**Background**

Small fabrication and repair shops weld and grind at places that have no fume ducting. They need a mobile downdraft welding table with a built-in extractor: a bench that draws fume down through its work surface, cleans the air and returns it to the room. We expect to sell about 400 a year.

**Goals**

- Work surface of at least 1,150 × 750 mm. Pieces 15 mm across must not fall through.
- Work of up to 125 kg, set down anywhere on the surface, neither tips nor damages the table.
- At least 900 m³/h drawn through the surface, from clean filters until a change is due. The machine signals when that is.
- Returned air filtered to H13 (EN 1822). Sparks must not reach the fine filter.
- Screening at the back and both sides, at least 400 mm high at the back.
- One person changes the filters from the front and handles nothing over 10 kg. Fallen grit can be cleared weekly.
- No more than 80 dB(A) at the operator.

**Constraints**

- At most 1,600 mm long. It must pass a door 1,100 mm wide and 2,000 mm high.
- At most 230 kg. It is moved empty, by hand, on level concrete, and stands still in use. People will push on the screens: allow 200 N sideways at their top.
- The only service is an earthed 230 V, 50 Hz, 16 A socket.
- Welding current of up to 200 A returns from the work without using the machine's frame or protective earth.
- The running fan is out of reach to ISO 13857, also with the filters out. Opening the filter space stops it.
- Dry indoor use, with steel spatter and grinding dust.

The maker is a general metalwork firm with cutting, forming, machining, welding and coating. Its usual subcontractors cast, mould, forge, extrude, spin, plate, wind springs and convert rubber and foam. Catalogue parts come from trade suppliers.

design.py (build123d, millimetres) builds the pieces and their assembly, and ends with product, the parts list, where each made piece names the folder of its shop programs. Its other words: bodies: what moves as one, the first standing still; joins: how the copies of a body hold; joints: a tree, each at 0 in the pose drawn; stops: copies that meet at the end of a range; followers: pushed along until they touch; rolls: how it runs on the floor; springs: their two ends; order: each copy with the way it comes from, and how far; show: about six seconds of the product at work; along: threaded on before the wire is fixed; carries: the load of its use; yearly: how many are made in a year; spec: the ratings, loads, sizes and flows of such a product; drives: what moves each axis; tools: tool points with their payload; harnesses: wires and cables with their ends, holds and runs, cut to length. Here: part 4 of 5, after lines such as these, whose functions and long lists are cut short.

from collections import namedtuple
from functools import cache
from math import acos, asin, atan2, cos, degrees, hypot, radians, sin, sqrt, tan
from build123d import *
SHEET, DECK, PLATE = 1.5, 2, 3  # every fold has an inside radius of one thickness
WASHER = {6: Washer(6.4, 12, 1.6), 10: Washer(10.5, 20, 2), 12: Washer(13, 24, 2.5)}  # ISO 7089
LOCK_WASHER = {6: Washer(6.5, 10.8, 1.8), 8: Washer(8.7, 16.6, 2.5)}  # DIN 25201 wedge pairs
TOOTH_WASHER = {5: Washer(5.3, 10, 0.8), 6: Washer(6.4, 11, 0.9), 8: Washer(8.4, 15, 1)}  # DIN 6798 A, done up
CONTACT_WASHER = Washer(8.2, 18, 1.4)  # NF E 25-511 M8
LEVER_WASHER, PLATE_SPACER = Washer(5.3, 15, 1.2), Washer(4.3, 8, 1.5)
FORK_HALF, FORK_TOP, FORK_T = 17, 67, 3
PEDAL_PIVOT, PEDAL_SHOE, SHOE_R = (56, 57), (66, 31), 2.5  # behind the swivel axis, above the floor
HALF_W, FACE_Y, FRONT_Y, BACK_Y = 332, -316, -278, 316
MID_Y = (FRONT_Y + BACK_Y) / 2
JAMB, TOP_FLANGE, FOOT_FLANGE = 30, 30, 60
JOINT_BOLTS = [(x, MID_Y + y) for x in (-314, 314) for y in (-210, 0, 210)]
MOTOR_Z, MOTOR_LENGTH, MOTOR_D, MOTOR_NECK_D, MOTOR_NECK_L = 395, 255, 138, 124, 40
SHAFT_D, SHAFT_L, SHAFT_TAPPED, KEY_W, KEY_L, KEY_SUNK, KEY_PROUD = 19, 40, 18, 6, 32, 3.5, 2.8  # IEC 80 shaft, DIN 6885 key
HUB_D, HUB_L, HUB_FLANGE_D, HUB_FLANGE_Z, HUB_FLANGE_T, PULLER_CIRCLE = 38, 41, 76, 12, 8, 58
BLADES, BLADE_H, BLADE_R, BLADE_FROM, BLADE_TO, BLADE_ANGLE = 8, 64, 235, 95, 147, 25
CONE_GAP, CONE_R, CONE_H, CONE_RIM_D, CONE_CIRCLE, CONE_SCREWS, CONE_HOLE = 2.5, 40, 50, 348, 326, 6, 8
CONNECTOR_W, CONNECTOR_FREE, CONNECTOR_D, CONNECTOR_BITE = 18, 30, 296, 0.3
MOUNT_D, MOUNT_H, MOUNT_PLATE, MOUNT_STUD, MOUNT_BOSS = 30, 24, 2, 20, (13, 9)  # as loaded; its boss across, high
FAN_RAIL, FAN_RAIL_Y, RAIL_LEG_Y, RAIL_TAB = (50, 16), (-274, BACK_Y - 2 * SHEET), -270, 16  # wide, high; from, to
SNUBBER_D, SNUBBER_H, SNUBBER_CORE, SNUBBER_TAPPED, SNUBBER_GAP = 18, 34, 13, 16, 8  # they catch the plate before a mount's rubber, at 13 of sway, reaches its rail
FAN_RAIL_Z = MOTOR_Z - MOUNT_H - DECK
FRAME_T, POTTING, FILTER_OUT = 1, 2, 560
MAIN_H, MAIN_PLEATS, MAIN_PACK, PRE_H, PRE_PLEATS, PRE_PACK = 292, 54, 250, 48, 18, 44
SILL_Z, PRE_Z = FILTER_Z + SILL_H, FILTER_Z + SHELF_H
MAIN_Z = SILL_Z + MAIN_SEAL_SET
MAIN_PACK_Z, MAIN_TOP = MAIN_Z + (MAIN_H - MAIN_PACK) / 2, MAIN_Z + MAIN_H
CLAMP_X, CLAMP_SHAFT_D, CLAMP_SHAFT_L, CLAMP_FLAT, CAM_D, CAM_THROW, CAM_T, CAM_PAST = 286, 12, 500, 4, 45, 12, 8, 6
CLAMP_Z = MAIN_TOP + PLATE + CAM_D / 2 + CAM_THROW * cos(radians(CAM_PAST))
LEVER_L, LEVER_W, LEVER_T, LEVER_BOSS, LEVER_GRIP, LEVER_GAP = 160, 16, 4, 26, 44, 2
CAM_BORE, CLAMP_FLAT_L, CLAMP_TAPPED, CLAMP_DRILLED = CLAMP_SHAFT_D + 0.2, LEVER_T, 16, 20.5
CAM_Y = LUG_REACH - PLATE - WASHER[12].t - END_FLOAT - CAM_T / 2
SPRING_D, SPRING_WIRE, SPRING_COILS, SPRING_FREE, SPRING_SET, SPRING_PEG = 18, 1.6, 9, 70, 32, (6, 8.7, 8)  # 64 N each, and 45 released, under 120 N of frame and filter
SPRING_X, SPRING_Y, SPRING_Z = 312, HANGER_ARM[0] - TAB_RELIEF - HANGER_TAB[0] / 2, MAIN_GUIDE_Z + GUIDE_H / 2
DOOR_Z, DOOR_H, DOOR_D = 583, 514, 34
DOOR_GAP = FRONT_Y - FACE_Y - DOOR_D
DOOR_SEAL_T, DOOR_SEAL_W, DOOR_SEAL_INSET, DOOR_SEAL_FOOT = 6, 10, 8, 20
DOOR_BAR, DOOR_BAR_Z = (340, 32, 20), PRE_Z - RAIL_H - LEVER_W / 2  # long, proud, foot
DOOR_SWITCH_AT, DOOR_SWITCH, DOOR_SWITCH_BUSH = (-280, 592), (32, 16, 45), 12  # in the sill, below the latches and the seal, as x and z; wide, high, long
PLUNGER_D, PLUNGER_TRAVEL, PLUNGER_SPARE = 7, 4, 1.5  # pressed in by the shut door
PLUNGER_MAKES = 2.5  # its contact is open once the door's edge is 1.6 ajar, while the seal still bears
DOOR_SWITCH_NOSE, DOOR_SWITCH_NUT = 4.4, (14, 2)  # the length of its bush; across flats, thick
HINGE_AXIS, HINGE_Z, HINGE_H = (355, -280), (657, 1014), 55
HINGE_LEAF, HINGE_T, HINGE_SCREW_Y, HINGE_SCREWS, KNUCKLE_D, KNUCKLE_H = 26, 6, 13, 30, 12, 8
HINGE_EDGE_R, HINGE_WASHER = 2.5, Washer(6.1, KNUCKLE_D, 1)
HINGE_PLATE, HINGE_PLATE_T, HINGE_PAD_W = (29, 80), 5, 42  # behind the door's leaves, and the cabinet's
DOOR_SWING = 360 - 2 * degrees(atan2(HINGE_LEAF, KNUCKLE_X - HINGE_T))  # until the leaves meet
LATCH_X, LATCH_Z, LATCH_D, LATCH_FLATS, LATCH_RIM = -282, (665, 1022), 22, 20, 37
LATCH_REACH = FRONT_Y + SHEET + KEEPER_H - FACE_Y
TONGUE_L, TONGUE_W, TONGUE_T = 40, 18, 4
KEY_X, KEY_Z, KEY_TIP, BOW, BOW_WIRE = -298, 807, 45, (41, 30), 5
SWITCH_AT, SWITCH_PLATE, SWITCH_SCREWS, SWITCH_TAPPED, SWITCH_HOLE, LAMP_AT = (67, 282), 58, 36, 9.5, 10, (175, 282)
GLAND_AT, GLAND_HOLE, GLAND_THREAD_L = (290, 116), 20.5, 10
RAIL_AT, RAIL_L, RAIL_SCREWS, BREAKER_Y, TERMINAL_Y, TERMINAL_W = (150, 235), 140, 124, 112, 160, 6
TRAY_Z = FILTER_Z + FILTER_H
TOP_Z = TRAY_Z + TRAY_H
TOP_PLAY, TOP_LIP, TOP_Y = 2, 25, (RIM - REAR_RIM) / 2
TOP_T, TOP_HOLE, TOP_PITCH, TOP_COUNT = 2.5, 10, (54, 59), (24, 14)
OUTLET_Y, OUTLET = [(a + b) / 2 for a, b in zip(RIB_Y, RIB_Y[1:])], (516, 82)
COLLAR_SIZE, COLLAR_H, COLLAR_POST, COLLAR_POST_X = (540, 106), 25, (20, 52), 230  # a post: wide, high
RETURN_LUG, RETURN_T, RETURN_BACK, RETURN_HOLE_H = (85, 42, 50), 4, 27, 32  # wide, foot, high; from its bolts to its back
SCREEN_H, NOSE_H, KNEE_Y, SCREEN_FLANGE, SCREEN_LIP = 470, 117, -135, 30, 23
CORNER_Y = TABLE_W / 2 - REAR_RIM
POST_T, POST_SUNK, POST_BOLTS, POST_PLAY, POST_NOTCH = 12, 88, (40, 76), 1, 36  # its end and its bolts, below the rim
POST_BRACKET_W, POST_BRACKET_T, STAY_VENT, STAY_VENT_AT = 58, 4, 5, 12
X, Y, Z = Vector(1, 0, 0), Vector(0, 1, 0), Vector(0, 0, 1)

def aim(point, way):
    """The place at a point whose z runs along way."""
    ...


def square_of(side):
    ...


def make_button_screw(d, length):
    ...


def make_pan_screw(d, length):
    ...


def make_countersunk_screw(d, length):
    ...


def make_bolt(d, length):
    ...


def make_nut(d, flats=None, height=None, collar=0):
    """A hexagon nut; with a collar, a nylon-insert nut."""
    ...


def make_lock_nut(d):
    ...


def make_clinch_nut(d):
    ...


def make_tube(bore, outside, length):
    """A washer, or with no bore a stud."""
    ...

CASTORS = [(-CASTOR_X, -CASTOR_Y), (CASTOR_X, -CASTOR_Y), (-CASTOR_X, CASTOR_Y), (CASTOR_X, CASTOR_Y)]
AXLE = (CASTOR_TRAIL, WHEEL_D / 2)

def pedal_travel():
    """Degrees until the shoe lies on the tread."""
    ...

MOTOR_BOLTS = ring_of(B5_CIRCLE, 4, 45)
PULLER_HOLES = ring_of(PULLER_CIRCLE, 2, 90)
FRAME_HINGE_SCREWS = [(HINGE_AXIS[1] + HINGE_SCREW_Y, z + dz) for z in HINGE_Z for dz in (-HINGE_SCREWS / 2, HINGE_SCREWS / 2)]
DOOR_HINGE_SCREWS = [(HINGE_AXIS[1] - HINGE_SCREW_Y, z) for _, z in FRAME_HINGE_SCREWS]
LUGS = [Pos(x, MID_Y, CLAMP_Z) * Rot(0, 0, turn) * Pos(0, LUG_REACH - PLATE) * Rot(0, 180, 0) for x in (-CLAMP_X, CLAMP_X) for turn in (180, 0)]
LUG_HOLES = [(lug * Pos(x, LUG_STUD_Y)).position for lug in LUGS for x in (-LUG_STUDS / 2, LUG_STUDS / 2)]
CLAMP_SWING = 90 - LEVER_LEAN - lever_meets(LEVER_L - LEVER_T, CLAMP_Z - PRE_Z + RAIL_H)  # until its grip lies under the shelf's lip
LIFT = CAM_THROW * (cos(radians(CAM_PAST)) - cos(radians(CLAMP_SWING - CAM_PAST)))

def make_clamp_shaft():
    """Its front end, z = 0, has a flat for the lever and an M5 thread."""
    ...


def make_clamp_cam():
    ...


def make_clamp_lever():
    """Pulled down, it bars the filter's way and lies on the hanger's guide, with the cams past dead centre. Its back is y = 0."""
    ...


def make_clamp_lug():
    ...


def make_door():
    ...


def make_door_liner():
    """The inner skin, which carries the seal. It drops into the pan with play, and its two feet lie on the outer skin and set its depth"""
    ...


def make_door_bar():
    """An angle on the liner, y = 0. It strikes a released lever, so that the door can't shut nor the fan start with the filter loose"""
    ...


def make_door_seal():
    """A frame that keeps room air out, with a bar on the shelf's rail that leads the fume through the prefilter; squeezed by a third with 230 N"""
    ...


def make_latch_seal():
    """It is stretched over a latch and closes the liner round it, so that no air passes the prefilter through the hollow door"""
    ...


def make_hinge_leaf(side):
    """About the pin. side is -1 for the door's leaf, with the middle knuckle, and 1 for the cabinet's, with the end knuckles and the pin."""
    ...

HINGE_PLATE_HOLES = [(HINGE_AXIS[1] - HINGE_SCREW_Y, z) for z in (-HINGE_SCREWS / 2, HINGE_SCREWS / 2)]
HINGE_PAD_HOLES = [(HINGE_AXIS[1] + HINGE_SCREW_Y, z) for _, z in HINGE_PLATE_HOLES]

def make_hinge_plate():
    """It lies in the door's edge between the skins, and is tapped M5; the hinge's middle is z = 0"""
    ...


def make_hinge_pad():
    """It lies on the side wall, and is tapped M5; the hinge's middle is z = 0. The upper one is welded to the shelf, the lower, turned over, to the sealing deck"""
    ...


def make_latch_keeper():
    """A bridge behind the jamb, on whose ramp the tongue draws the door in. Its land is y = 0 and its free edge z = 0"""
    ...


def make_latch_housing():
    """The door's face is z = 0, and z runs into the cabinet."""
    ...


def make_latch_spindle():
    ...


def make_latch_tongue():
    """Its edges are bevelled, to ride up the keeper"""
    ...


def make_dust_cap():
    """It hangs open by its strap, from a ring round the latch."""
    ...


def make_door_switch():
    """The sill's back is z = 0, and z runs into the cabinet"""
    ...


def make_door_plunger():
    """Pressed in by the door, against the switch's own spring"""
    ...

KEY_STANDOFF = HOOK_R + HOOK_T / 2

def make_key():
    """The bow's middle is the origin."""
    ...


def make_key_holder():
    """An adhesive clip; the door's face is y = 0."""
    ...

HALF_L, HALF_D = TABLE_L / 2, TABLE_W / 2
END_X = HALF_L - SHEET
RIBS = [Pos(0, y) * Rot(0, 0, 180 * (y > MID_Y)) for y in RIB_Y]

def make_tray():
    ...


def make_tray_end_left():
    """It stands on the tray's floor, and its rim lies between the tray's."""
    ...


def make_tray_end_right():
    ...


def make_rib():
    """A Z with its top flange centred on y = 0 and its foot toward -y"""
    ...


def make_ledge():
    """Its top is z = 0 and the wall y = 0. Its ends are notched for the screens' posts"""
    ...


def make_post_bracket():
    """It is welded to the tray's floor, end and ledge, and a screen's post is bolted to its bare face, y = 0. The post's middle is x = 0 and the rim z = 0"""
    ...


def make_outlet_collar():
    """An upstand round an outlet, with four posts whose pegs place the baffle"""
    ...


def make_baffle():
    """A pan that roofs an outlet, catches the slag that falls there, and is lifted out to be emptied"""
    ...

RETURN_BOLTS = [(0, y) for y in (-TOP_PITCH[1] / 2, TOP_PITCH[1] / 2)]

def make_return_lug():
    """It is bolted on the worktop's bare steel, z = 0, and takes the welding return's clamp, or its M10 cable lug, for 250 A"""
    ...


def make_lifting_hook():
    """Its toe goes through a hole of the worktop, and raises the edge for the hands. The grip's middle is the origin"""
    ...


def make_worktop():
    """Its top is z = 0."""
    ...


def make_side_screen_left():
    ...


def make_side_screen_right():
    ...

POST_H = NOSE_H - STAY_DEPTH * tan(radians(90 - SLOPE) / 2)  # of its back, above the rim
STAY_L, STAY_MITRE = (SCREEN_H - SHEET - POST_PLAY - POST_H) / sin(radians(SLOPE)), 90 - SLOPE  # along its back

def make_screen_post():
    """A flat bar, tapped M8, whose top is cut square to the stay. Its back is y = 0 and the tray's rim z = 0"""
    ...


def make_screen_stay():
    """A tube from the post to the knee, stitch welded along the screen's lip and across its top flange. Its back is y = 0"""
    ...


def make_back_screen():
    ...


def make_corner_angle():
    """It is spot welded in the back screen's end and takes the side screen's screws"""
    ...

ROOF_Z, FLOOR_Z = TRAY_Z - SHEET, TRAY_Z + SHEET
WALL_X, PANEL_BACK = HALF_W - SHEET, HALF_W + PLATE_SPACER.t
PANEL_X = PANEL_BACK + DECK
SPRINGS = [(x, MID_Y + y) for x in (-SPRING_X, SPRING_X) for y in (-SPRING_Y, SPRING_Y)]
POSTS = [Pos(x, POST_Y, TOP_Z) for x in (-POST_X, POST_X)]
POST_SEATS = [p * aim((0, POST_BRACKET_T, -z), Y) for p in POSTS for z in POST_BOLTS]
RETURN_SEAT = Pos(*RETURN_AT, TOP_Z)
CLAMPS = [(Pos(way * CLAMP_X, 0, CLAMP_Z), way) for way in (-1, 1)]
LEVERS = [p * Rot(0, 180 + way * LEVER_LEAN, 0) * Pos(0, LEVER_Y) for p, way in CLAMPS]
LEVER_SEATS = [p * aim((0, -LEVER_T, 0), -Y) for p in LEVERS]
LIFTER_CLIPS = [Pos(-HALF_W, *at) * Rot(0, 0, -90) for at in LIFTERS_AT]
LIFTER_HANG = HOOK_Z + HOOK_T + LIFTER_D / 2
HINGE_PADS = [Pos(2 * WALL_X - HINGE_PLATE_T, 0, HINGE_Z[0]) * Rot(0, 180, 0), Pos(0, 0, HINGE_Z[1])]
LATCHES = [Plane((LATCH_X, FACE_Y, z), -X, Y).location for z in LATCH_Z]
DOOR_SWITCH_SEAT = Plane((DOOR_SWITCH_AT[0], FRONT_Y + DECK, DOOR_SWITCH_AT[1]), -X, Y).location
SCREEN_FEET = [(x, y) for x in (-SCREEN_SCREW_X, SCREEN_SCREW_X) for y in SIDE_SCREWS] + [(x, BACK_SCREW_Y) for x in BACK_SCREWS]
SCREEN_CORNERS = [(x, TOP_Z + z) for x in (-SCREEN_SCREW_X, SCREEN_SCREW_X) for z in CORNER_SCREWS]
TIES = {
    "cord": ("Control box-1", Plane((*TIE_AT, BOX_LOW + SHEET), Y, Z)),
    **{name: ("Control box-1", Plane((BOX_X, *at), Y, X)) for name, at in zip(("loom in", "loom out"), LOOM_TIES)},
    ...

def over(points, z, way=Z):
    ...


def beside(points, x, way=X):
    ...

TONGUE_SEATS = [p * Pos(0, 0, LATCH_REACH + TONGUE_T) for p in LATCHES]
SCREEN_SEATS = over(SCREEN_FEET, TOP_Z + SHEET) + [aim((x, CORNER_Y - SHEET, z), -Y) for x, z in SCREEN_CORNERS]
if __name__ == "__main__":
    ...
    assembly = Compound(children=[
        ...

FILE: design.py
        *[p * make_tube(*SPRING_PEG) for p in over(SPRINGS, SPRING_Z - SHEET) + over(SPRINGS, SPRING_Z + SPRING_SET + SHEET, -Z)],  # Spring peg
        *[p * Plane((0, -LEVER_T, 0), -X, Y).location * make_clamp_shaft() for p in LEVERS],  # Clamp shaft
        *[p * Rot(0, 180 - way * CAM_PAST, 0) * Pos(0, MID_Y + y) * make_clamp_cam() for p, way in CLAMPS for y in (-CAM_Y, CAM_Y)],  # Clamp cam
        *[p * make_clamp_lever() for p in LEVERS],  # Clamp lever
        *[p * make_tube(*LEVER_WASHER) for p in LEVER_SEATS],  # Lever washer
        *[p * Pos(0, 0, LEVER_WASHER.t) * make_tube(*TOOTH_WASHER[5]) for p in LEVER_SEATS],  # Lever lock washer
        *[p * Pos(0, 0, LEVER_WASHER.t + TOOTH_WASHER[5].t) * make_bolt(5, 16) for p in LEVER_SEATS],  # Lever bolt
        *[p * make_clamp_lug() for p in LUGS],  # Clamp lug
        *[p * aim((0, 0, 0), -Y) * make_tube(*WASHER[12]) for p in LUGS],  # Thrust washer
        *[aim((p.X, p.Y, PRE_Z), -Z) * make_tube(0, 6, 16) for p in LUG_HOLES],  # Lug stud
        *[aim((p.X, p.Y, PRE_Z - DECK - PLATE), -Z) * make_lock_nut(6) for p in LUG_HOLES],  # Lug nut

        Pos(0, 0, DOOR_Z) * make_door(),  # Door-1
        Pos(0, 0, DOOR_Z) * make_door_liner(),  # Door liner-1

        Pos(0, FACE_Y + DOOR_D, DOOR_BAR_Z) * Rot(0, 180, 0) * make_door_bar(),  # Door bar-1
        Pos(0, (DOOR_GAP - DOOR_SEAL_T) / 2, DOOR_Z) * make_door_seal(),  # Door seal-1
        *[Pos(*HINGE_AXIS, z) * make_hinge_leaf(-1) for z in HINGE_Z],  # Hinge door leaf
        *[Pos(*HINGE_AXIS, z) * make_hinge_leaf(1) for z in HINGE_Z],  # Hinge frame leaf
        *[Pos(*HINGE_AXIS, z) * aim(way * (KNUCKLE_H - HINGE_H / 2), way) * make_tube(*HINGE_WASHER) for z in HINGE_Z for way in (Z, -Z)],  # Hinge washer
        *[p * make_countersunk_screw(5, 14) for p in beside(DOOR_HINGE_SCREWS + FRAME_HINGE_SCREWS, HALF_W + HINGE_T)],  # Hinge screw
        *[Pos(0, 0, z) * make_hinge_plate() for z in HINGE_Z],  # Hinge plate
        *[p * make_hinge_pad() for p in HINGE_PADS],  # Hinge pad
        *[Plane((JAMB - HALF_W, FACE_Y + LATCH_REACH, z), Z, -X).location * make_latch_keeper() for z in LATCH_Z],  # Latch keeper
        *[p * make_latch_housing() for p in LATCHES],  # Latch housing
        *[p * make_latch_spindle() for p in LATCHES],  # Latch spindle
        *[p * Pos(0, 0, SHEET) * make_nut(LATCH_D, 27, 5) for p in LATCHES],  # Latch nut
        *[p * Pos(0, 0, DOOR_D) * make_latch_seal() for p in LATCHES],  # Latch seal
        *[p * Pos(0, 0, LATCH_REACH) * make_latch_tongue() for p in LATCHES],  # Latch tongue
        *[p * make_tube(*TOOTH_WASHER[6]) for p in TONGUE_SEATS],  # Tongue washer
        *[p * Pos(0, 0, TOOTH_WASHER[6].t) * make_button_screw(6, 12) for p in TONGUE_SEATS],  # Tongue screw
        DOOR_SWITCH_SEAT * make_door_switch(),  # Door switch-1
        DOOR_SWITCH_SEAT * make_door_plunger(),  # Door switch plunger-1
        DOOR_SWITCH_SEAT * aim((0, 0, -DECK), -Z) * make_nut(DOOR_SWITCH_BUSH, *DOOR_SWITCH_NUT),  # Door switch nut-1
        LATCHES[1] * make_dust_cap(),  # Dust cap-1
        Pos(KEY_X, FACE_Y, KEY_Z) * make_key_holder(),  # Key holder-1
        Pos(KEY_X, FACE_Y - KEY_STANDOFF, KEY_Z) * make_key(),  # Key-1

        Pos(0, 0, TRAY_Z) * make_tray(),  # Tray-1
        Pos(0, 0, TRAY_Z) * make_tray_end_left(),  # Tray end left-1
        Pos(0, 0, TRAY_Z) * make_tray_end_right(),  # Tray end right-1
        *[Pos(0, 0, FLOOR_Z) * p * make_rib() for p in RIBS],  # Rib
        *[Rot(0, 0, turn) * Pos(0, SHEET - HALF_D, TOP_Z - TOP_LIP) * make_ledge() for turn in (0, 180)],  # Ledge
        *[Pos(0, y, FLOOR_Z) * make_outlet_collar() for y in OUTLET_Y],  # Outlet collar
        *[Pos(0, y, FLOOR_Z + COLLAR_POST[1]) * make_baffle() for y in OUTLET_Y],  # Baffle
        *[p * Pos(0, y) * Rot(0, 0, turn) * make_post_bracket() for p, y, turn in zip(POSTS, (0, POST_BRACKET_T), (0, 180))],  # Post bracket
        *[p * make_key_holder() for p in LIFTER_CLIPS],  # Hook holder
        *[p * Pos(0, -KEY_STANDOFF, LIFTER_HANG) * Rot(90, 0, 0) * make_lifting_hook() for p in LIFTER_CLIPS],  # Lifting hook
        Pos(0, TOP_Y, TOP_Z) * make_worktop(),  # Worktop-1
        RETURN_SEAT * make_return_lug(),  # Return lug-1
        *[RETURN_SEAT * p * make_bolt(8, 20) for p in over(RETURN_BOLTS, RETURN_T)],  # Return bolt
        *[RETURN_SEAT * p * make_tube(*CONTACT_WASHER) for p in over(RETURN_BOLTS, -TOP_T, -Z)],  # Return washer
        *[RETURN_SEAT * p * make_nut(8) for p in over(RETURN_BOLTS, -TOP_T - CONTACT_WASHER.t, -Z)],  # Return nut
        Pos(0, 0, TOP_Z) * make_back_screen(),  # Back screen-1
        *[Pos(0, CORNER_Y, TOP_Z + SCREEN_H / 2) * Rot(0, turn, 0) * Pos(-END_X, 0) * make_corner_angle() for turn in (0, 180)],  # Corner angle
        Pos(0, 0, TOP_Z) * make_side_screen_left(),  # Side screen left-1
        Pos(0, 0, TOP_Z) * make_side_screen_right(),  # Side screen right-1
        *[p * make_screen_post() for p in POSTS],  # Screen post
        *[p * Pos(0, 0, POST_H) * Rot(-STAY_MITRE, 0, 0) * make_screen_stay() for p in POSTS],  # Screen stay
        *[p * make_tube(*LOCK_WASHER[8]) for p in POST_SEATS],  # Post washer
        *[p * Pos(0, 0, LOCK_WASHER[8].t) * make_bolt(8, 20) for p in POST_SEATS],  # Post bolt
        *[p * make_tube(*WASHER[6]) for p in SCREEN_SEATS],  # Screen washer
        *[p * Pos(0, 0, WASHER[6].t) * make_pan_screw(6, 12) for p in SCREEN_SEATS],  # Screen screw
        *[p * make_clinch_nut(6) for p in over(SCREEN_FEET, TOP_Z - SHEET, -Z) + [aim((x, CORNER_Y + DECK, z), Y) for x, z in SCREEN_CORNERS]],  # Screen nut
    ])


# ---------------------------------------------------------------- product
def one(*names):
    return [f"{name}-1" for name in names]


def run(name, last, first=1):
    return [f"{name}-{k}" for k in range(first, last + 1)]


def mounts(*names):
    return [f"Tie mount-{list(TIES).index(name) + 1}" for name in names]


def put(copies, way=None, travel=30, **more):
    copies = [copies] if isinstance(copies, str) else copies
    return {"put": copies} | ({"from": list(way), "travel": travel} if way is not None else {}) | more


def group(name, *steps):
    return {"group": name, "steps": list(steps)}


def joined(how, host, copies):
    return [[copy, host, how] for copy in copies]


def made(names, material, finish):
    return {name: {"folder": name.lower().replace(" ", "_"), "material": material, "finish": finish} for name in names}


def bought(name, finish, material, grams, *threads):
    return {"bought": name, "finish": finish, "material": material, "grams": grams} | ({"threads": list(threads)} if threads else {})


def thread(male, d, pitch, start, end, at=(0, 0)):
    return {"male": male, "d": d, "pitch": pitch, "from": [*at, start], "to": [*at, end]}


def hinge_backing(folder, holes):
    threads = [{"male": False, "d": 5, "pitch": 0.8, "from": [WALL_X, *p], "to": [WALL_X - HINGE_PLATE_T, *p]} for p in holes]
    return {"folder": folder, "material": "mild steel S235", "threads": threads}


BLACK, GREY, ZINC = "#16181d paint", "#565b66 paint", "zinc steel"
CASTOR = "heavy-duty swivel castor 60 x 26, plate 60 x 60, grey polyurethane tread on nylon, 150 kg rolling, 300 kg standing"
BRAKE_CASTOR = "heavy-duty swivel castor 60 x 26 with wheel brake, plate 60 x 60, nylon wheel, 150 kg rolling, 300 kg standing"
MOTOR = "single-phase capacitor motor IEC 80 B5, 230 V 50 Hz 750 W, 2800 rpm, linked to run anticlockwise seen on the shaft end, IP55, with thermal cut-out"
FAN_MOUNT = "rubber anti-vibration mount 30 x 25, type B, M8, 40 Shore A, 70 N/mm, 300 N"
SNUBBER = f"rubber-covered stop pin {SNUBBER_D} x {SNUBBER_H}, tapped M8"
HANDLE, HINGE, LATCH = "padlockable rotary switch handle 58 x 58, red on yellow", "surface hinge 55 x 52, die-cast zinc", "quarter-turn latch M22, grip 46, double-bit 5"
LAMP, DOOR_INTERLOCK = "LED signal lamp 22 mm with its nut, red, 230 V 1 W", f"door interlock switch, panel plunger M12, closes at {PLUNGER_MAKES} mm, 230 V 3 A, insulated, IP67, with 2 m of cable"
FEED_TERMINAL, EARTH_TERMINAL = "double-level rail terminal 2.5 mm2 24 A, levels bridged, four screw clamps", "double-level rail earth terminal 2.5 mm2, four screw clamps"
MAIN_FILTER, PREFILTER = "particle filter H13 592 x 490 x 292, 13 m2, with a 12 mm foam gasket on its clean face and a pull", "glass fibre panel filter G4 592 x 490 x 48, with pull"

pieces = {
    **made(["Base plate", "Castor gusset", "Corner doubler", "Motor plate"], "structural steel S355", BLACK),
    **made(["Impeller disc", "Impeller blade", "Latch keeper", "Post bracket", "Screen stay"], "mild steel S235", BLACK),
    **made(["Floor", "Fan side left", "Fan side right", "Fan back", "Fan deck", "Front cover", "Control box", "Fan rail", "Rail leg", "Scroll", "Scroll lid", "Impeller shroud", "Inlet cone", "Inlet guard",
            "Filter side left", "Filter side right", "Filter back", "Sealing deck", "Shelf", "Roof", "Filter guide", "Hanger guide", "Filter stop",
            "Tray", "Tray end left", "Tray end right", "Rib", "Ledge", "Outlet collar", "Back screen", "Corner angle", "Side screen left", "Side screen right"], "steel DC01", BLACK),
    **made(["Sensing nipple", "Sensing pipe"], "mild steel S235", BLACK),
    **made(["Door", "Door liner", "Door bar"], "steel DC01", GREY),
    **made(["Worktop"], "steel DC01", "steel"),  # bare, as an arc on zinc makes fume
    **made(["Baffle", "Lifting frame", "Filter hanger", "Mount stop"], "galvanised steel DX51D", ZINC),
    **made(["Lifting spring"], "spring steel", ZINC),
    **made(["Clamp cam", "Clamp lever", "Clamp lug", "Shaft washer", "Lifting hook", "Return lug"], "mild steel S235", ZINC),
    **made(["Control plate"], "stainless steel 304", "stainless steel"),
    **made(["Rating plate"], "aluminium 5052-H32", "aluminium"),
    **made(["Cover lining", "Side lining", "Back lining"], "foam", "dark grey foam"),  # flame-retardant polyurethane foam
    **made(["Gasket", "Plate gasket", "Door seal", "Latch seal"], "foam", "dark grey foam"),  # soft EPDM foam, 8 kPa when squeezed by a third
    "Hinge plate": hinge_backing("hinge_plate", HINGE_PLATE_HOLES) | {"finish": GREY},
    "Hinge pad": hinge_backing("hinge_pad", HINGE_PAD_HOLES) | {"finish": BLACK},
    "Screen post": {"folder": "screen_post", "material": "mild steel S235", "finish": BLACK, "threads": [{"male": False, "d": 8, "pitch": 1.25, "from": [0, 0, -z], "to": [0, -POST_T, -z]} for z in POST_BOLTS]},
    "Clamp shaft": {"folder": "clamp_shaft", "material": "mild steel S235", "finish": ZINC, "threads": [thread(False, 5, 0.8, 0, CLAMP_TAPPED)]},
    "Impeller hub": {"folder": "impeller_hub", "material": "mild steel S235", "finish": BLACK, "threads": [thread(False, 6, 1, HUB_FLANGE_Z + HUB_FLANGE_T, HUB_FLANGE_Z, p) for p in PULLER_HOLES]},

    "Castor plate": bought(CASTOR, ZINC, "steel", 70),
    "Castor fork": bought(CASTOR, ZINC, "steel", 160),
    "Castor wheel": bought(CASTOR, "#b4b4b6 plastic", "PA6", 45),
    "Castor tyre": bought(CASTOR, "#6e6a68 plastic", "TPU", 30),
    "Brake castor plate": bought(BRAKE_CASTOR, ZINC, "steel", 70),
    "Brake castor fork": bought(BRAKE_CASTOR, ZINC, "steel", 180),
    "Brake castor wheel": bought(BRAKE_CASTOR, "white plastic", "PA6", 60),
    "Brake pedal": bought(BRAKE_CASTOR, ZINC, "steel", 50),
    "Motor case": bought(MOTOR, "#3c5a80 paint", "aluminium", 6500),
    "Motor shaft": bought(MOTOR, "steel", "steel", 3000, thread(False, 6, 1, SHAFT_L, SHAFT_L - SHAFT_TAPPED)),
    "Shaft key": bought("parallel key DIN 6885 A 6 x 6 x 32", "steel", "steel", 9),
    "Flexible connector": bought(f"soft EPDM foam strip {CONNECTOR_W} x {CONNECTOR_FREE}, self-adhesive, 0.87 m, joined to a ring", "dark grey foam", "foam", 40),
    "Mount foot": bought(FAN_MOUNT, ZINC, "steel", 15, thread(False, 8, 1.25, 0, MOUNT_BOSS[1])),
    "Mount rubber": bought(FAN_MOUNT, "black rubber", "rubber NR", 15),
    "Mount head": bought(FAN_MOUNT, ZINC, "steel", 19, thread(True, 8, 1.25, 0, MOUNT_STUD)),
    "Snubber core": bought(SNUBBER, ZINC, "steel", 31, thread(False, 8, 1.25, 0, SNUBBER_TAPPED)),
    "Snubber rubber": bought(SNUBBER, "black rubber", "rubber NR", 4),
    **{name: bought("wedge lock washer pair DIN 25201 M8, wide", ZINC, "steel", 3) for name in ("Mount washer", "Post washer")},
    "Impeller washer": bought("wedge lock washer pair DIN 25201 M6", ZINC, "steel", 0.8),
    **{name: bought("toothed contact washer NF E 25-511 M8", ZINC, "steel", 2.2) for name in ("Joint washer", "Return washer")},
    **{name: bought(f"serrated lock washer DIN 6798 A M{d}", ZINC, "steel", grams)
       for name, d, grams in (("Earth washer", 5, 0.2), ("Lever lock washer", 5, 0.2), ("Hanger washer", 5, 0.2), ("Cone washer", 6, 0.3), ("Tongue washer", 6, 0.3), ("Capacitor washer", 8, 0.7))},
    "Plate spacer": bought("spacer 4.3 x 8 x 1.5", "stainless steel", "stainless steel 304", 0.4),
    "Cable clip": bought("lined P-clip 9 x 12, for M5", ZINC, "steel", 5),
    "Tie mount": bought("self-adhesive cable tie mount 19 x 19", "white plastic", "PA6", 1),
    "End stop": bought("rail end stop 8", "grey plastic", "PA6", 7),
    "Switch plate": bought(HANDLE, "#f4d000 plastic", "PA6", 35, *[thread(False, 4, 0.7, 0, SWITCH_TAPPED, p) for p in square_of(SWITCH_SCREWS)]),
    "Switch knob": bought(HANDLE, "#d8232a plastic", "PA6", 25),
    "Main switch": bought("two-pole rotary load switch 230 V 20 A", "black plastic", "PA6", 110),
    "Filter lamp": bought(LAMP, "#d8232a plastic", "PC", 30, thread(True, 22, 1.5, 0, -18)),
    "Lamp nut": bought(LAMP, "black plastic", "PA6", 3, thread(False, 22, 1.5, 0, 6)),
    "Cable gland": bought("cable gland M20 x 1.5, for 6 to 12", "#b9bcc4 plastic", "PA6", 10, thread(True, 20, 1.5, 0, -GLAND_THREAD_L)),
    "Gland nut": bought("gland lock nut M20 x 1.5", "#b9bcc4 plastic", "PA6", 2, thread(False, 20, 1.5, 0, 5)),
    "Small gland": bought("cable gland M12 x 1.5, for 3 to 6.5", "#b9bcc4 plastic", "PA6", 4, thread(True, 12, 1.5, 0, -GLAND_THREAD_L)),
    "Small gland nut": bought("gland lock nut M12 x 1.5", "#b9bcc4 plastic", "PA6", 1, thread(False, 12, 1.5, 0, 5)),
    "Door switch": bought(DOOR_INTERLOCK, "#2b5fa8 plastic", "PBT-GF30", 45, thread(True, DOOR_SWITCH_BUSH, 1, 0, -DOOR_SWITCH_NOSE)),
    "Door switch plunger": bought(DOOR_INTERLOCK, "stainless steel", "stainless steel 304", 6),
    "Door switch nut": bought("panel nut M12 x 1, 2 thick", "nickel", "brass", 1, thread(False, DOOR_SWITCH_BUSH, 1, 0, DOOR_SWITCH_NUT[1])),
    "Pipe filter": bought("sintered push-on vent filter for tube 6", "white plastic", "HDPE", 3),
    "Grommet": bought("grommet 8 in 12", "black rubber", "rubber EPDM", 1),
    "Deck grommet": bought("grommet 8 in 12, for 2 mm sheet", "black rubber", "rubber EPDM", 1),
    "Mounting rail": bought(f"DIN rail 35 x 7.5 x {RAIL_L}", ZINC, "steel", 46),
    "Circuit breaker": bought("miniature circuit breaker 230 V D8 A", "white plastic", "PA6", 110),
    "Contactor": bought("modular contactor 230 V 25 A, 1.3 kW AC-7b, coil 230 V 2 W", "light grey plastic", "PA6", 130),
    "Terminal": bought(FEED_TERMINAL, "grey plastic", "PA6", 8),
    "Terminal bar": bought(FEED_TERMINAL, "brass", "brass", 11),
    "Earth terminal": bought(EARTH_TERMINAL, "#7ab030 plastic", "PA6", 8),
    "Earth terminal bar": bought(EARTH_TERMINAL, "brass", "brass", 14),
    "Run capacitor": bought("motor run capacitor 25 uF 450 V, stud M8", "white plastic", "PP", 110, thread(True, 8, 1.25, 0, -10)),
    "Pressure switch": bought("differential air pressure switch 200 to 1000 Pa, 230 V 1.5 A", "light grey plastic", "PA6", 130),
    "Plate stud": bought("weld stud ISO 13918 M5 x 16, stainless", "stainless steel", "stainless steel 304", 2.5, thread(True, 5, 0.8, 0, 16)),
    "Weld nut": bought("weld nut DIN 929 M8", "steel", "mild steel S235", 6, thread(False, 8, 1.25, -0.9, 6.5)),
    "Main filter frame": bought(MAIN_FILTER, ZINC, "steel", 5600),
    "Main filter pack": bought(MAIN_FILTER, "white paper", "glass fibre paper", 1300),
    "Main filter potting": bought(MAIN_FILTER, "#d9c9a0 plastic", "polyurethane", 1200),
    "Main filter seal": bought(MAIN_FILTER, "black foam", "foam", 40),
    "Prefilter frame": bought(PREFILTER, ZINC, "steel", 800),
    "Prefilter pack": bought(PREFILTER, "#dfe8d8 paper", "glass fibre fleece", 200),
    "Spark mesh": bought("metal mesh spark filter 592 x 490 x 25, with pull", ZINC, "steel", 1600),
    "Lever washer": bought("large washer ISO 7093 M5", ZINC, "steel", 1.4),
    "Hinge door leaf": bought(HINGE, "black paint", "zinc", 70),
    "Hinge frame leaf": bought(HINGE, "black paint", "zinc", 75),
    "Hinge washer": bought(HINGE, "stainless steel", "stainless steel 304", 0.7),
    "Latch housing": bought(LATCH, "black paint", "zinc", 75, thread(True, LATCH_D, 1.5, 0, 20)),
    "Latch spindle": bought(LATCH, "black paint", "zinc", 30, thread(False, 6, 1, LATCH_REACH + TONGUE_T - 0.2, LATCH_REACH - 10)),
    "Latch nut": bought("latch nut M22 x 1.5", ZINC, "steel", 10, thread(False, LATCH_D, 1.5, 0, 5)),
    "Latch tongue": bought("latch tongue 40, square 8", ZINC, "steel", 19),
    "Dust cap": bought("dust cap for a quarter-turn latch", "black rubber", "TPE", 3),
    **{name: bought("self-adhesive clip 27 x 27, for 16", "black plastic", "PA6", 3) for name in ("Key holder", "Hook holder")},
    "Key": bought("cabinet key, double-bit 5", "blackened steel", "zinc", 25),
    **{name: {"bought": size, "finish": ZINC} for name, size in {
        "Cover screw": "ISO7380 M5x12", "Cover nut": "CLINCH M5", "Castor screw": "ISO7380 M6x18", "Castor nut": "ISO7040 M6",
        "Motor bolt": "ISO4017 M10x35", "Motor washer": "ISO7089 M10", "Motor nut": "ISO7040 M10", "Mount bolt": "ISO4017 M8x12", "Mount nut": "ISO7040 M8", "Snubber bolt": "ISO4017 M8x16", "Shaft bolt": "ISO4017 M6x20",
        "Cone screw": "ISO7045 M6x12", "Cone nut": "CLINCH M6", "Panel screw": "ISO7380 M4x10", "Panel nut": "CLINCH M4", "Switch screw": "ISO7045 M4x14",
        "Capacitor nut": "ISO4032 M8", "Box screw": "ISO7045 M4x8", "Earth stud": "STUD M5x16", "Earth nut": "ISO4032 M5", "Clip stud": "STUD M5x12", "Clip nut": "ISO7040 M5",
        "Thrust washer": "ISO7089 M12", "Joint bolt": "ISO4017 M8x16", "Lever bolt": "ISO4017 M5x16", "Lug stud": "STUD M6x16", "Lug nut": "ISO7040 M6",
        "Hanger bolt": "ISO4017 M5x10", "Hanger nut": "CLINCH M5", "Spring peg": "STANDOFF M6x8", "Post bolt": "ISO4017 M8x20", "Return bolt": "ISO4017 M8x20", "Return nut": "ISO4032 M8",
        "Hinge screw": "ISO10642 M5x14", "Tongue screw": "ISO7380 M6x12", "Screen washer": "ISO7089 M6", "Screen screw": "ISO7045 M6x12", "Screen nut": "CLINCH M6"}.items()},
}

# Each castor as its name, its pieces' name and their number
CASTOR_UNITS = [("front left", "Castor", 1), ("front right", "Castor", 2), ("rear left", "Brake castor", 1), ("rear right", "Brake castor", 2)]
SIDES, LEVELS = [("left", 1), ("right", 2)], [("lower", 1), ("upper", 2)]
MAIN_PARTS, PRE_PARTS = one("Main filter frame", "Main filter pack", "Main filter potting", "Main filter seal"), one("Prefilter frame", "Prefilter pack")
LEVER_FIXING = ("Lever washer", "Lever lock washer", "Lever bolt")
UNLATCHED = {f"{level} latch": 90 for level, _ in LEVELS}
OPENED = UNLATCHED | {"door": 120}
UNCLAMPED = OPENED | {f"{side} clamp": CLAMP_SWING for side, _ in SIDES}


def wheel_parts(castor, k):
    """The one that runs on the floor comes last."""
    return [f"{castor} wheel-{k}"] + [f"Castor tyre-{k}"] * (castor == "Castor")


bodies = {
    "frame": one("Base plate"),
    "impeller": one("Motor shaft", "Shaft key", "Impeller hub", "Impeller disc", "Impeller shroud", "Shaft washer", "Impeller washer", "Shaft bolt") + run("Impeller blade", BLADES),
    "door": one("Door", "Door liner", "Door bar", "Door seal", "Dust cap", "Key holder", "Key") + run("Hinge door leaf", 2) + run("Hinge screw", 4) + run("Hinge plate", 2) + run("Latch housing", 2) + run("Latch nut", 2)
            + run("Latch seal", 2) + ["Earth stud-3"] + run("Earth washer", 8, 7) + run("Earth nut", 8, 7) + mounts("liner"),
    "door plunger": one("Door switch plunger"),
    **{f"{level} latch": [f"Latch spindle-{k}", f"Latch tongue-{k}", f"Tongue washer-{k}", f"Tongue screw-{k}"] for level, k in LEVELS},
    **{f"{side} clamp": [f"{name}-{k}" for name in ("Clamp shaft", "Clamp lever", *LEVER_FIXING)] + run("Clamp cam", 2 * k, 2 * k - 1) for side, k in SIDES},
    "lifting frame": one("Lifting frame") + run("Filter hanger", 2) + run("Hanger washer", 4) + run("Hanger bolt", 4) + run("Hanger nut", 4) + run("Spring peg", 8, 5),
    "main filter": MAIN_PARTS,
    "prefilter": PRE_PARTS,
    "spark mesh": one("Spark mesh"),
    "worktop": one("Worktop", "Return lug") + run("Return bolt", 2) + run("Return washer", 2) + run("Return nut", 2),
    "switch knob": one("Switch knob"),
    **{f"{place} fork": [f"{name} fork-{k}"] for place, name, k in CASTOR_UNITS},
    **{f"{place} wheel": wheel_parts(name, k) for place, name, k in CASTOR_UNITS},
    **{f"{side} pedal": [f"Brake pedal-{k}"] for side, k in SIDES},
}


def hinge(name, on, moves, at, axis, **more):
    return {"name": name, "type": "hinge", "on": on, "moves": moves, "at": list(at), "axis": list(axis)} | more


def drawer(name, z, after, on="frame"):
    return {"name": name, "type": "slide", "on": on, "moves": name, "at": [0, MID_Y, z], "axis": [0, -1, 0], "range": [0, FILTER_OUT], "comes_out": True, "after": after}


joints = [
    hinge("fan", "frame", "impeller", (0, MID_Y, MOTOR_Z), Z),
    hinge("main switch", "frame", "switch knob", (PANEL_X, *SWITCH_AT), -X, range=[0, 90], holds_by=one("Switch knob", "Switch plate")),
    hinge("door", "frame", "door", (*HINGE_AXIS, HINGE_Z[0]), Z, range=[0, DOOR_SWING], after=UNLATCHED),
    {"name": "door switch", "type": "slide", "on": "frame", "moves": "door plunger", "at": list(DOOR_SWITCH_SEAT.position), "axis": [0, -1, 0], "range": [-PLUNGER_SPARE, PLUNGER_TRAVEL]},
    *[hinge(f"{level} latch", "door", f"{level} latch", (LATCH_X, FACE_Y, z), Y, range=[0, 90], holds_by=[f"Latch tongue-{k}", f"Latch keeper-{k}"]) for (level, k), z in zip(LEVELS, LATCH_Z)],
    *[hinge(f"{side} clamp", "frame", f"{side} clamp", (way * CLAMP_X, MID_Y, CLAMP_Z), Y * way, range=[0, CLAMP_SWING], after=OPENED, holds_by=[f"Clamp cam-{2 * k - 1}", "Lifting frame-1"]) for (side, k), (_, way) in zip(SIDES, CLAMPS)],
    {"name": "filter lift", "type": "slide", "on": "frame", "moves": "lifting frame", "at": [0, MID_Y, MAIN_TOP], "axis": [0, 0, 1], "range": [CAM_THROW * (cos(radians(CAM_PAST)) - 1), LIFT]},
    drawer("main filter", MAIN_Z, UNCLAMPED, "lifting frame"),
    drawer("prefilter", PRE_Z, OPENED | {"spark mesh": FILTER_OUT}),
    drawer("spark mesh", PRE_Z + PRE_H, OPENED),
    {"name": "worktop", "type": "slide", "on": "frame", "moves": "worktop", "at": [0, TOP_Y, TOP_Z], "axis": [0, 0, 1], "range": [0, 200], "loose": True},
    *[hinge(f"{place} swivel", "frame", f"{place} fork", (x, y, FORK_TOP), Z) for (place, _, _), (x, y) in zip(CASTOR_UNITS, CASTORS)],
    *[hinge(f"{place} wheel", f"{place} fork", f"{place} wheel", (x + AXLE[0], y, AXLE[1]), Y) for (place, _, _), (x, y) in zip(CASTOR_UNITS, CASTORS)],
    *[hinge(f"{side} brake", f"rear {side} fork", f"{side} pedal", (x + PEDAL_PIVOT[0], y, PEDAL_PIVOT[1]), Y, range=[0, pedal_travel()], holds_by=[f"Brake pedal-{k}", f"Brake castor fork-{k}"]) for (side, k), (x, y) in zip(SIDES, CASTORS[2:])],
]

stops = [
    {"joint": "door", "at": DOOR_SWING, "between": one("Hinge door leaf", "Hinge frame leaf")},
    *[{"joint": "door switch", "at": at, "between": one("Door switch plunger", "Door switch")} for at in (-PLUNGER_SPARE, PLUNGER_TRAVEL)],
    *[{"joint": f"{level} latch", "at": at, "between": [f"Latch spindle-{k}", f"Latch housing-{k}"]} for level, k in LEVELS for at in (0, 90)],
    *[{"joint": f"{side} clamp", "at": at, "between": [f"Clamp lever-{k}", stop]} for side, k in SIDES for at, stop in ((0, f"Hanger guide-{k}"), (CLAMP_SWING, "Shelf-1"))],
    {"joint": "main filter", "at": 0, "between": ["Main filter frame-1", "Filter stop-1"]},
    {"joint": "prefilter", "at": 0, "between": ["Prefilter frame-1", "Filter stop-2"]},
    {"joint": "spark mesh", "at": 0, "between": ["Spark mesh-1", "Filter stop-2"]},
    *[{"joint": f"{side} brake", "at": at, "between": [f"Brake pedal-{k}", f"Brake castor {part}-{k}"]} for side, k in SIDES for at, part in ((0, "fork"), (pedal_travel(), "wheel"))],
]

joins = [
    # MIG stitch welds on edges, seal welds round decks and tray, unbroken fillets on the impeller, spot welds in laps, TIG on nipple and pipe; nuts are projection welded, and the stud is stud welded
    *joined("weld", "Filter side right-1", run("Hinge pad", 2)),
    ["Hinge pad-1", "Sealing deck-1", "weld"],
    ["Hinge pad-2", "Shelf-1", "weld"],
    *joined("weld", "Base plate-1", one("Floor", "Fan back", "Fan side left", "Fan side right")),
    *[join for side, k in SIDES for host in one("Base plate", f"Fan side {side}") for join in joined("weld", host, [f"Castor gusset-{k}", *run("Corner doubler", 2 * k, 2 * k - 1)])],
    *joined("weld", "Fan back-1", ["Corner doubler-2", "Corner doubler-4"]),
    *joined("weld", "Fan back-1", one("Fan deck", "Fan side left", "Fan side right")),
    *joined("weld", "Fan deck-1", one("Fan side left", "Fan side right", "Sensing nipple") + run("Weld nut", 6)),
    *joined("weld", "Fan side right-1", one("Control box")),
    *joined("weld", "Control plate-1", one("Plate stud")),
    *[[*pair, "weld"] for _, k in SIDES for pair in ((f"Rail leg-{k}", "Base plate-1"), (f"Fan rail-{k}", f"Rail leg-{k}"), (f"Fan rail-{k}", "Fan back-1"))],
    *joined("weld", "Scroll-1", one("Motor plate", "Scroll lid")),
    *joined("weld", "Impeller disc-1", one("Impeller hub")),
    *[join for disc in one("Impeller disc", "Impeller shroud") for join in joined("weld", disc, run("Impeller blade", BLADES))],
    *[join for wall in one("Filter back", "Filter side left", "Filter side right") for join in joined("weld", wall, one("Sealing deck", "Shelf", "Roof"))],
    *joined("weld", "Filter back-1", one("Filter side left", "Filter side right") + run("Filter stop", 2)),
    *[join for side, k in SIDES for join in joined("weld", f"Filter side {side}-1", [f"Hanger guide-{k}", f"Filter guide-{k}"])],
    *joined("weld", "Sensing pipe-1", one("Sealing deck", "Shelf")),
    *joined("weld", "Roof-1", run("Weld nut", 12, 7)),
    *[join for _, k in SIDES for join in joined("weld", f"Clamp shaft-{k}", run("Clamp cam", 2 * k, 2 * k - 1))],
    *joined("weld", "Door-1", one("Door liner") + run("Hinge plate", 2)),
    *joined("weld", "Door liner-1", one("Door bar")),
    *joined("weld", "Filter side left-1", run("Latch keeper", 2)),
    *joined("weld", "Tray-1", one("Tray end left", "Tray end right") + run("Rib", 4) + run("Ledge", 2)),
    *[join for end in one("Tray end left", "Tray end right") for join in joined("weld", end, run("Rib", 4) + run("Ledge", 2))],
    *joined("weld", "Tray-1", run("Outlet collar", 3)),
    *[join for side, k in SIDES for join in joined("weld", f"Post bracket-{k}", one("Tray", f"Tray end {side}", "Ledge"))],
    *[join for side, k in SIDES for join in joined("weld", f"Screen stay-{k}", [f"Screen post-{k}", f"Side screen {side}-1"])],
    *joined("weld", "Back screen-1", run("Corner angle", 2)),
    # self-clinching nuts and studs
    *joined("press", "Fan deck-1", run("Cover nut", 3) + run("Cone nut", CONE_SCREWS)),
    *joined("press", "Scroll lid-1", run("Cone nut", 2 * CONE_SCREWS, CONE_SCREWS + 1)),
    *joined("press", "Front cover-1", run("Cover nut", 6, 4)),
    *joined("press", "Fan side right-1", run("Panel nut", 4)),
    *joined("press", "Control box-1", run("Panel nut", 8, 5) + one("Earth stud")),
    ["Earth stud-2", "Filter side right-1", "press"],
    ["Earth stud-3", "Door liner-1", "press"],
    *joined("press", "Shelf-1", run("Lug stud", 8)),
    *[join for k, host in enumerate(run("Hanger guide", 2) + run("Filter hanger", 2), 1) for join in joined("press", host, run("Spring peg", 2 * k, 2 * k - 1))],
    *[join for _, k in SIDES for join in joined("press", f"Filter hanger-{k}", run("Hanger nut", 2 * k, 2 * k - 1))],
    *joined("press", "Floor-1", run("Clip stud", 2)),
    *joined("press", "Tray end left-1", run("Screen nut", 5)),
    *joined("press", "Tray end right-1", run("Screen nut", 10, 6)),
    *joined("press", "Tray-1", run("Screen nut", 19, 11)),
    *joined("press", "Corner angle-1", run("Screen nut", 23, 20)),
    *joined("press", "Corner angle-2", run("Screen nut", 27, 24)),
    # self-adhesive pieces
    *[[*one(piece, host), "glue"] for piece, host in (("Cover lining", "Front cover"), ("Side lining", "Fan side left"), ("Back lining", "Fan back"), ("Gasket", "Fan deck"),
                                                      ("Door seal", "Door liner"), ("Key holder", "Door"), ("Rating plate", "Fan side right"),
                                                      ("Plate gasket", "Control plate"), ("Flexible connector", "Inlet guard"))],
    ["Gasket-2", "Roof-1", "glue"],
    *joined("glue", "Door liner-1", run("Latch seal", 2)),
    *joined("glue", "Filter side left-1", run("Hook holder", 2)),
    *[[*mounts(name), host, "glue"] for name, (host, _) in TIES.items()],
    one("Prefilter pack", "Prefilter frame") + ["glue"],  # by the filter's maker
    *[[f"Snubber rubber-{k}", f"Snubber core-{k}", "glue"] for k in range(1, 5)],  # bonded by its maker
    # clipped, pushed or hung on
    *joined("snap", "Control box-1", run("Grommet", 2)),
    ["Deck grommet-1", "Fan deck-1", "snap"],
    *joined("snap", "Mounting rail-1", one("Circuit breaker", "Contactor") + run("Terminal", 4) + run("Earth terminal", 2) + run("End stop", 4)),
    ["Dust cap-1", "Latch housing-2", "press"],  # its soft ring is stretched over the rim

    ["Pipe filter-1", "Sensing pipe-1", "press"],
    ["Key-1", "Key holder-1", "linked"],  # it hangs on an open hook, and is lifted off to turn the latches
    *[[f"Lifting hook-{k}", f"Hook holder-{k}", "linked"] for k in (1, 2)],  # they hang by their grips like the key
    *[[f"Baffle-{k}", f"Outlet collar-{k}", "rests"] for k in (1, 2, 3)],
]


def earth_stack(point, *way, **more):
    """The washers and nuts of an earth point, in turn."""
    return [put(f"{name}-{k}", *way, **more) for k in (2 * point - 1, 2 * point) for name in ("Earth washer", "Earth nut")]


def snubber(k):
    """It is stood on its rail from above, and bolted from below."""
    inward = 40 if k % 2 else -40
    return [put([f"Snubber core-{k}", f"Snubber rubber-{k}"], path=[[0, 0, 50], [0, -600, 0]]),
            *[put(copy, path=[[0, 0, -25], [inward, 0, 0], [0, -600, 0]]) for copy in (f"Mount washer-{4 + k}", f"Snubber bolt-{k}")]]


def pegged(name, copy, k, way, *more):
    """A guide or a hanger with the kth pair of spring pegs."""
    return group(name, put(copy), put(run("Spring peg", 2 * k, 2 * k - 1), way, 15), *more)


# The cabinets are lifted by eye bolts in their M8 weld nuts, and the tray by slings through its ribs. The fan unit is slung by its plate onto a lift table,
# and slides from there along its rails, which carry it while it is bolted. Screws with no lock washer or lock nut take a removable thread locker.
order = [
    # fan cabinet
    group("fan deck", put("Fan deck-1"), put(run("Weld nut", 6) + one("Sensing nipple"), -Z, 40), put(run("Cover nut", 3) + run("Cone nut", CONE_SCREWS), -Z)),
    group("right wall", put("Fan side right-1"), put(run("Panel nut", 4), -X, 40),
          group("control box", put("Control box-1"), put(run("Panel nut", 8, 5) + one("Earth stud"), -X)), put("@control box", -X, 60)),
    put("Base plate-1"),
    group("floor", put("Floor-1"), put(run("Clip stud", 2), -Z)),
    put("@floor", Z),
    put("Fan back-1", Z),
    put("@fan deck", -Y, 60),
    put("Fan side left-1", -X, 80),
    put("@right wall", X, 180),
    put(run("Castor gusset", 2), Z, 20),
    *[put(f"Corner doubler-{k}", path=[[inward, 60 if k % 2 else -60, 10], [0, -650, 0]]) for k, inward in enumerate((100, 100, -130, -130), 1)],
    *[group(f"{side} fan rail", put(f"Fan rail-{k}"), put(f"Rail leg-{k}", -Z)) for side, k in SIDES],
    *[put(f"@{side} fan rail", path=[[0, -600, 0]], turn={"at": [0, FAN_RAIL_Y[1], FAN_RAIL_Z + DECK / 2], "axis": list(-X), "angle": 0.5}) for side, _ in SIDES],
    *[put([f"{name} plate-{k}", f"{name} fork-{k}", *wheel_parts(name, k)] + [f"Brake pedal-{k}"] * (name != "Castor"), -Z) for _, name, k in CASTOR_UNITS],
    put([copy for k, copy in enumerate(run("Castor screw", 16), 1) if k not in (11, 13)], Z),
    *[put(f"Castor screw-{k}", path=[[0, 0, 20], [inward, -60, 0], [0, -600, 0]]) for k, inward in ((11, 60), (13, -60))],
    *[put(run("Castor nut", 16)[k::2], path=[[0, 0, -12], [0, aside, 0], [0, 0, -80]]) for k, aside in enumerate((-30, 30))],
    put("Side lining-1", path=[[60, 0, 0], [0, -650, 0]]),
    put("Back lining-1", -Y, 700),
    put("Rating plate-1", X),

    # electrics
    put("Cable gland-1", X),
    put(run("Cable gland", 3, 2), -Z, 20),
    put("Gland nut-1", path=[[-60, 0, 0], [0, -650, 0]]),
    put(run("Gland nut", 3, 2), path=[[0, 0, 50], [0, -30, 0], [130, 0, 0]]),
    put("Small gland-1", -Z),
    put(["Small gland-2", "Small gland nut-1"] + mounts("sill left", "sill middle", "sill right", "deck front", "deck rear"), Z),
    put(mounts("clean", "dirty"), path=[[-50, 0, 0], [0, -600, 0]]),
    put("Small gland nut-2", path=[[0, 0, -40], [130, 0, 0]]),
    put(run("Grommet", 2) + one("Deck grommet"), Z),
    put("Pressure switch-1", path=[[20, 0, 0], [0, -15, -25], [130, 0, 0]]),
    put("Run capacitor-1", X, 130),
    *[put(copy, path=[[-70, 0, 0], [0, -600, 0]]) for copy in one("Capacitor washer", "Capacitor nut")],
    put(mounts("cord"), path=[[0, 0, 40], [60, 0, 0]]),
    put(mounts("loom in", "loom out"), X, 130),
    *earth_stack(1, X, 130),
    group("rail", put("Mounting rail-1"), put("Circuit breaker-1", X), put("Contactor-1", X), *[put([f"Terminal-{k}", f"Terminal bar-{k}"], X) for k in range(1, 5)],
          *[put([f"Earth terminal-{k}", f"Earth terminal bar-{k}"], X) for k in (1, 2)], put(run("End stop", 4), X)),
    put("@rail", X, 130),
    put(run("Box screw", 4), X, 130),

    # fan
    group("impeller", put("Impeller disc-1"), put("Impeller hub-1", -Z), put(run("Impeller blade", BLADES), Z), put("Impeller shroud-1", Z)),
    group("scroll lid", put("Scroll lid-1"), put(run("Cone nut", 2 * CONE_SCREWS, CONE_SCREWS + 1), -Z)),
    group("fan unit", put("Motor plate-1"), put("Scroll-1", Z), put("@scroll lid", Z),
          *[put([f"Mount {part}-{k}" for part in ("foot", "rubber", "head")], -Z) for k in range(1, 5)], put(run("Mount nut", 4, 2), Z), put("Mount nut-1", path=[[0, 0, 30], [0, -60, 0]]),
          put(one("Motor case", "Motor shaft"), -Z, 50), put(run("Motor bolt", 4), Z, 200),
          *[put(f"{name}-{k}", path=[[0, 0, -20], [3 * x, 3 * y, 0]]) for name in ("Motor washer", "Motor nut") for k, (x, y) in enumerate(MOTOR_BOLTS, 1)],
          put("Shaft key-1", path=[[10, 0, 0], [0, 0, 170]]), put("@impeller", Z, 190), *[put(copy, Z, 160) for copy in one("Shaft washer", "Impeller washer", "Shaft bolt")],
          put("Inlet cone-1", Z, 80), *[put(run(name, 2 * CONE_SCREWS, CONE_SCREWS + 1), Z) for name in ("Cone washer", "Cone screw")]),
    put(run("Mount stop", 2), path=[[0, 0, 30], [0, -600, 0]]),
    *snubber(3), *snubber(4),
    put("@fan unit", -Y, 650),
    *snubber(1), *snubber(2),
    *[put(run(name, 2 * k, 2 * k - 1), path=[[0, 0, -20], [inward, 0, 0], [0, -600, 0]]) for name in ("Mount washer", "Mount bolt") for k, inward in ((1, 40), (2, -40))],
    *[put(run(name, 2), path=[[0, 0, 20], [0, -500, 0]]) for name in ("Cable clip", "Clip nut")],
    group("guard", put("Inlet guard-1"), put("Flexible connector-1", -Z)),
    put("@guard", Z, 40),
    *[put(run(name, CONE_SCREWS), Z) for name in ("Cone washer", "Cone screw")],

    # filter cabinet
    group("filter cabinet", put("Filter back-1"), put(run("Filter stop", 2), -Y),
          group("decks", put("Sealing deck-1"), put("Sensing pipe-1", -Z, 420), group("shelf", put("Shelf-1"), put(run("Lug stud", 8), Z)), put("@shelf", Z, 50)), put("@decks", -Y, 80),
          *[pegged(f"{side} guide", f"Hanger guide-{k}", k, -Z) for side, k in SIDES],
          group("roof", put("Roof-1"), put(run("Weld nut", 12, 7), -Z)), put("@roof", -Y, 60),
          group("latch wall", put("Filter side left-1"), put(run("Latch keeper", 2) + one("Filter guide"), X, 60), put("@left guide", X, 60)), put("@latch wall", -X, 80),
          group("hinge wall", put("Filter side right-1"), put("Earth stud-2", -Y), put(run("Hinge pad", 2) + ["Filter guide-2"], -X, 60), put("@right guide", -X, 60)), put("@hinge wall", X, 80)),
    put("Gasket-1", Z),
    put("@filter cabinet", Z, 50),
    *[put(f"{name}-{k}", path=[[0, 0, 18], [-x / 3, (MID_Y - y) / 3, 0], [0, 0, 80], [0, -600, 0]]) for name in ("Joint washer", "Joint bolt") for k, (x, y) in enumerate(JOINT_BOLTS, 1)],
    put(one("Door switch", "Door switch plunger"), path=[[0, 30, 0], [60, 80, 0], [0, 0, 120], [0, -220, 0]]),
    put("Door switch nut-1", -Y),
    put("Pipe filter-1", path=[[0, 0, 20], [0, -620, 0]]),
    *earth_stack(3, path=[[0, 20, 0], [-80, 0, -40], [0, -100, 0]]),
    group("control plate", put("Control plate-1"), put("Plate stud-1", -X), *earth_stack(2, -X),
          put("Plate gasket-1", -X), put(run("Plate spacer", 4), -X), put(one("Switch plate", "Switch knob"), X), put("Main switch-1", -X),
          put(run("Switch screw", 4), -X, 60), put("Filter lamp-1", X, 60), put("Lamp nut-1", -X, 60)),
    put("@control plate", X, 70),
    put(run("Panel screw", 4), X),
    *[group(f"{side} clamp", put(f"Clamp shaft-{k}"), *[put(f"{name}-{2 * k - front}", -Y if front else Y, 60) for name in ("Clamp cam", "Thrust washer", "Clamp lug") for front in (0, 1)]) for side, k in SIDES],
    *[put(f"@{side} clamp", path=[[0, 0, -40], [inward, 0, 0], [0, -620, 0]]) for (side, k), inward in zip(SIDES, (100, -100))],
    *[put(run("Lug nut", 4 * k, 4 * k - 3), path=[[0, 0, -70], [inward, 0, 0], [0, -620, 0]]) for k, inward in ((1, 60), (2, -60))],
    *[put(run("Lifting spring", 2 * k, 2 * k - 1), path=[[0, 0, 10], [inward, 0, 0], [0, -620, 0]]) for k, inward in ((1, 60), (2, -60))],
    *[pegged(f"{side} hanger", f"Filter hanger-{k}", 2 + k, Z, put(run("Hanger nut", 2 * k, 2 * k - 1), outward)) for (side, k), outward in zip(SIDES, (-X, X))],
    *[put(f"@{side} hanger", path=[[0, 0, 7], [inward, 0, 0], [0, -640, 0]]) for (side, k), inward in zip(SIDES, (50, -50))],
    put("Lifting frame-1", path=[[0, 0, -60], [0, -620, 0]]),
    *[put(run(name, 2 * k, 2 * k - 1), path=[[inward, 0, 0], [0, 0, -60], [0, -620, 0]]) for name in ("Hanger washer", "Hanger bolt") for k, inward in ((1, 60), (2, -60))],
    put(MAIN_PARTS, -Y, 620),
    # the levers go on released, and then clamp the first filter
    *[put(f"{name}-{k}", path=[[0, -off, 0], [inward, 0, -30], [0, -100, 0]]) for k, inward in ((1, 40), (2, -40)) for name, off in zip(("Clamp lever", *LEVER_FIXING), (5, 6, 6, 16))],
    put(PRE_PARTS, -Y, 620),
    put("Spark mesh-1", -Y, 620),

    # cover and door
    group("front cover", put("Front cover-1"), put(run("Cover nut", 6, 4), Z), put("Cover lining-1", Y, 50)),
    put("@front cover", path=[[0, 0, 5], [0, -100, 0]]),
    put(run("Cover screw", 3), Z),
    put(run("Cover screw", 6, 4), -Z),
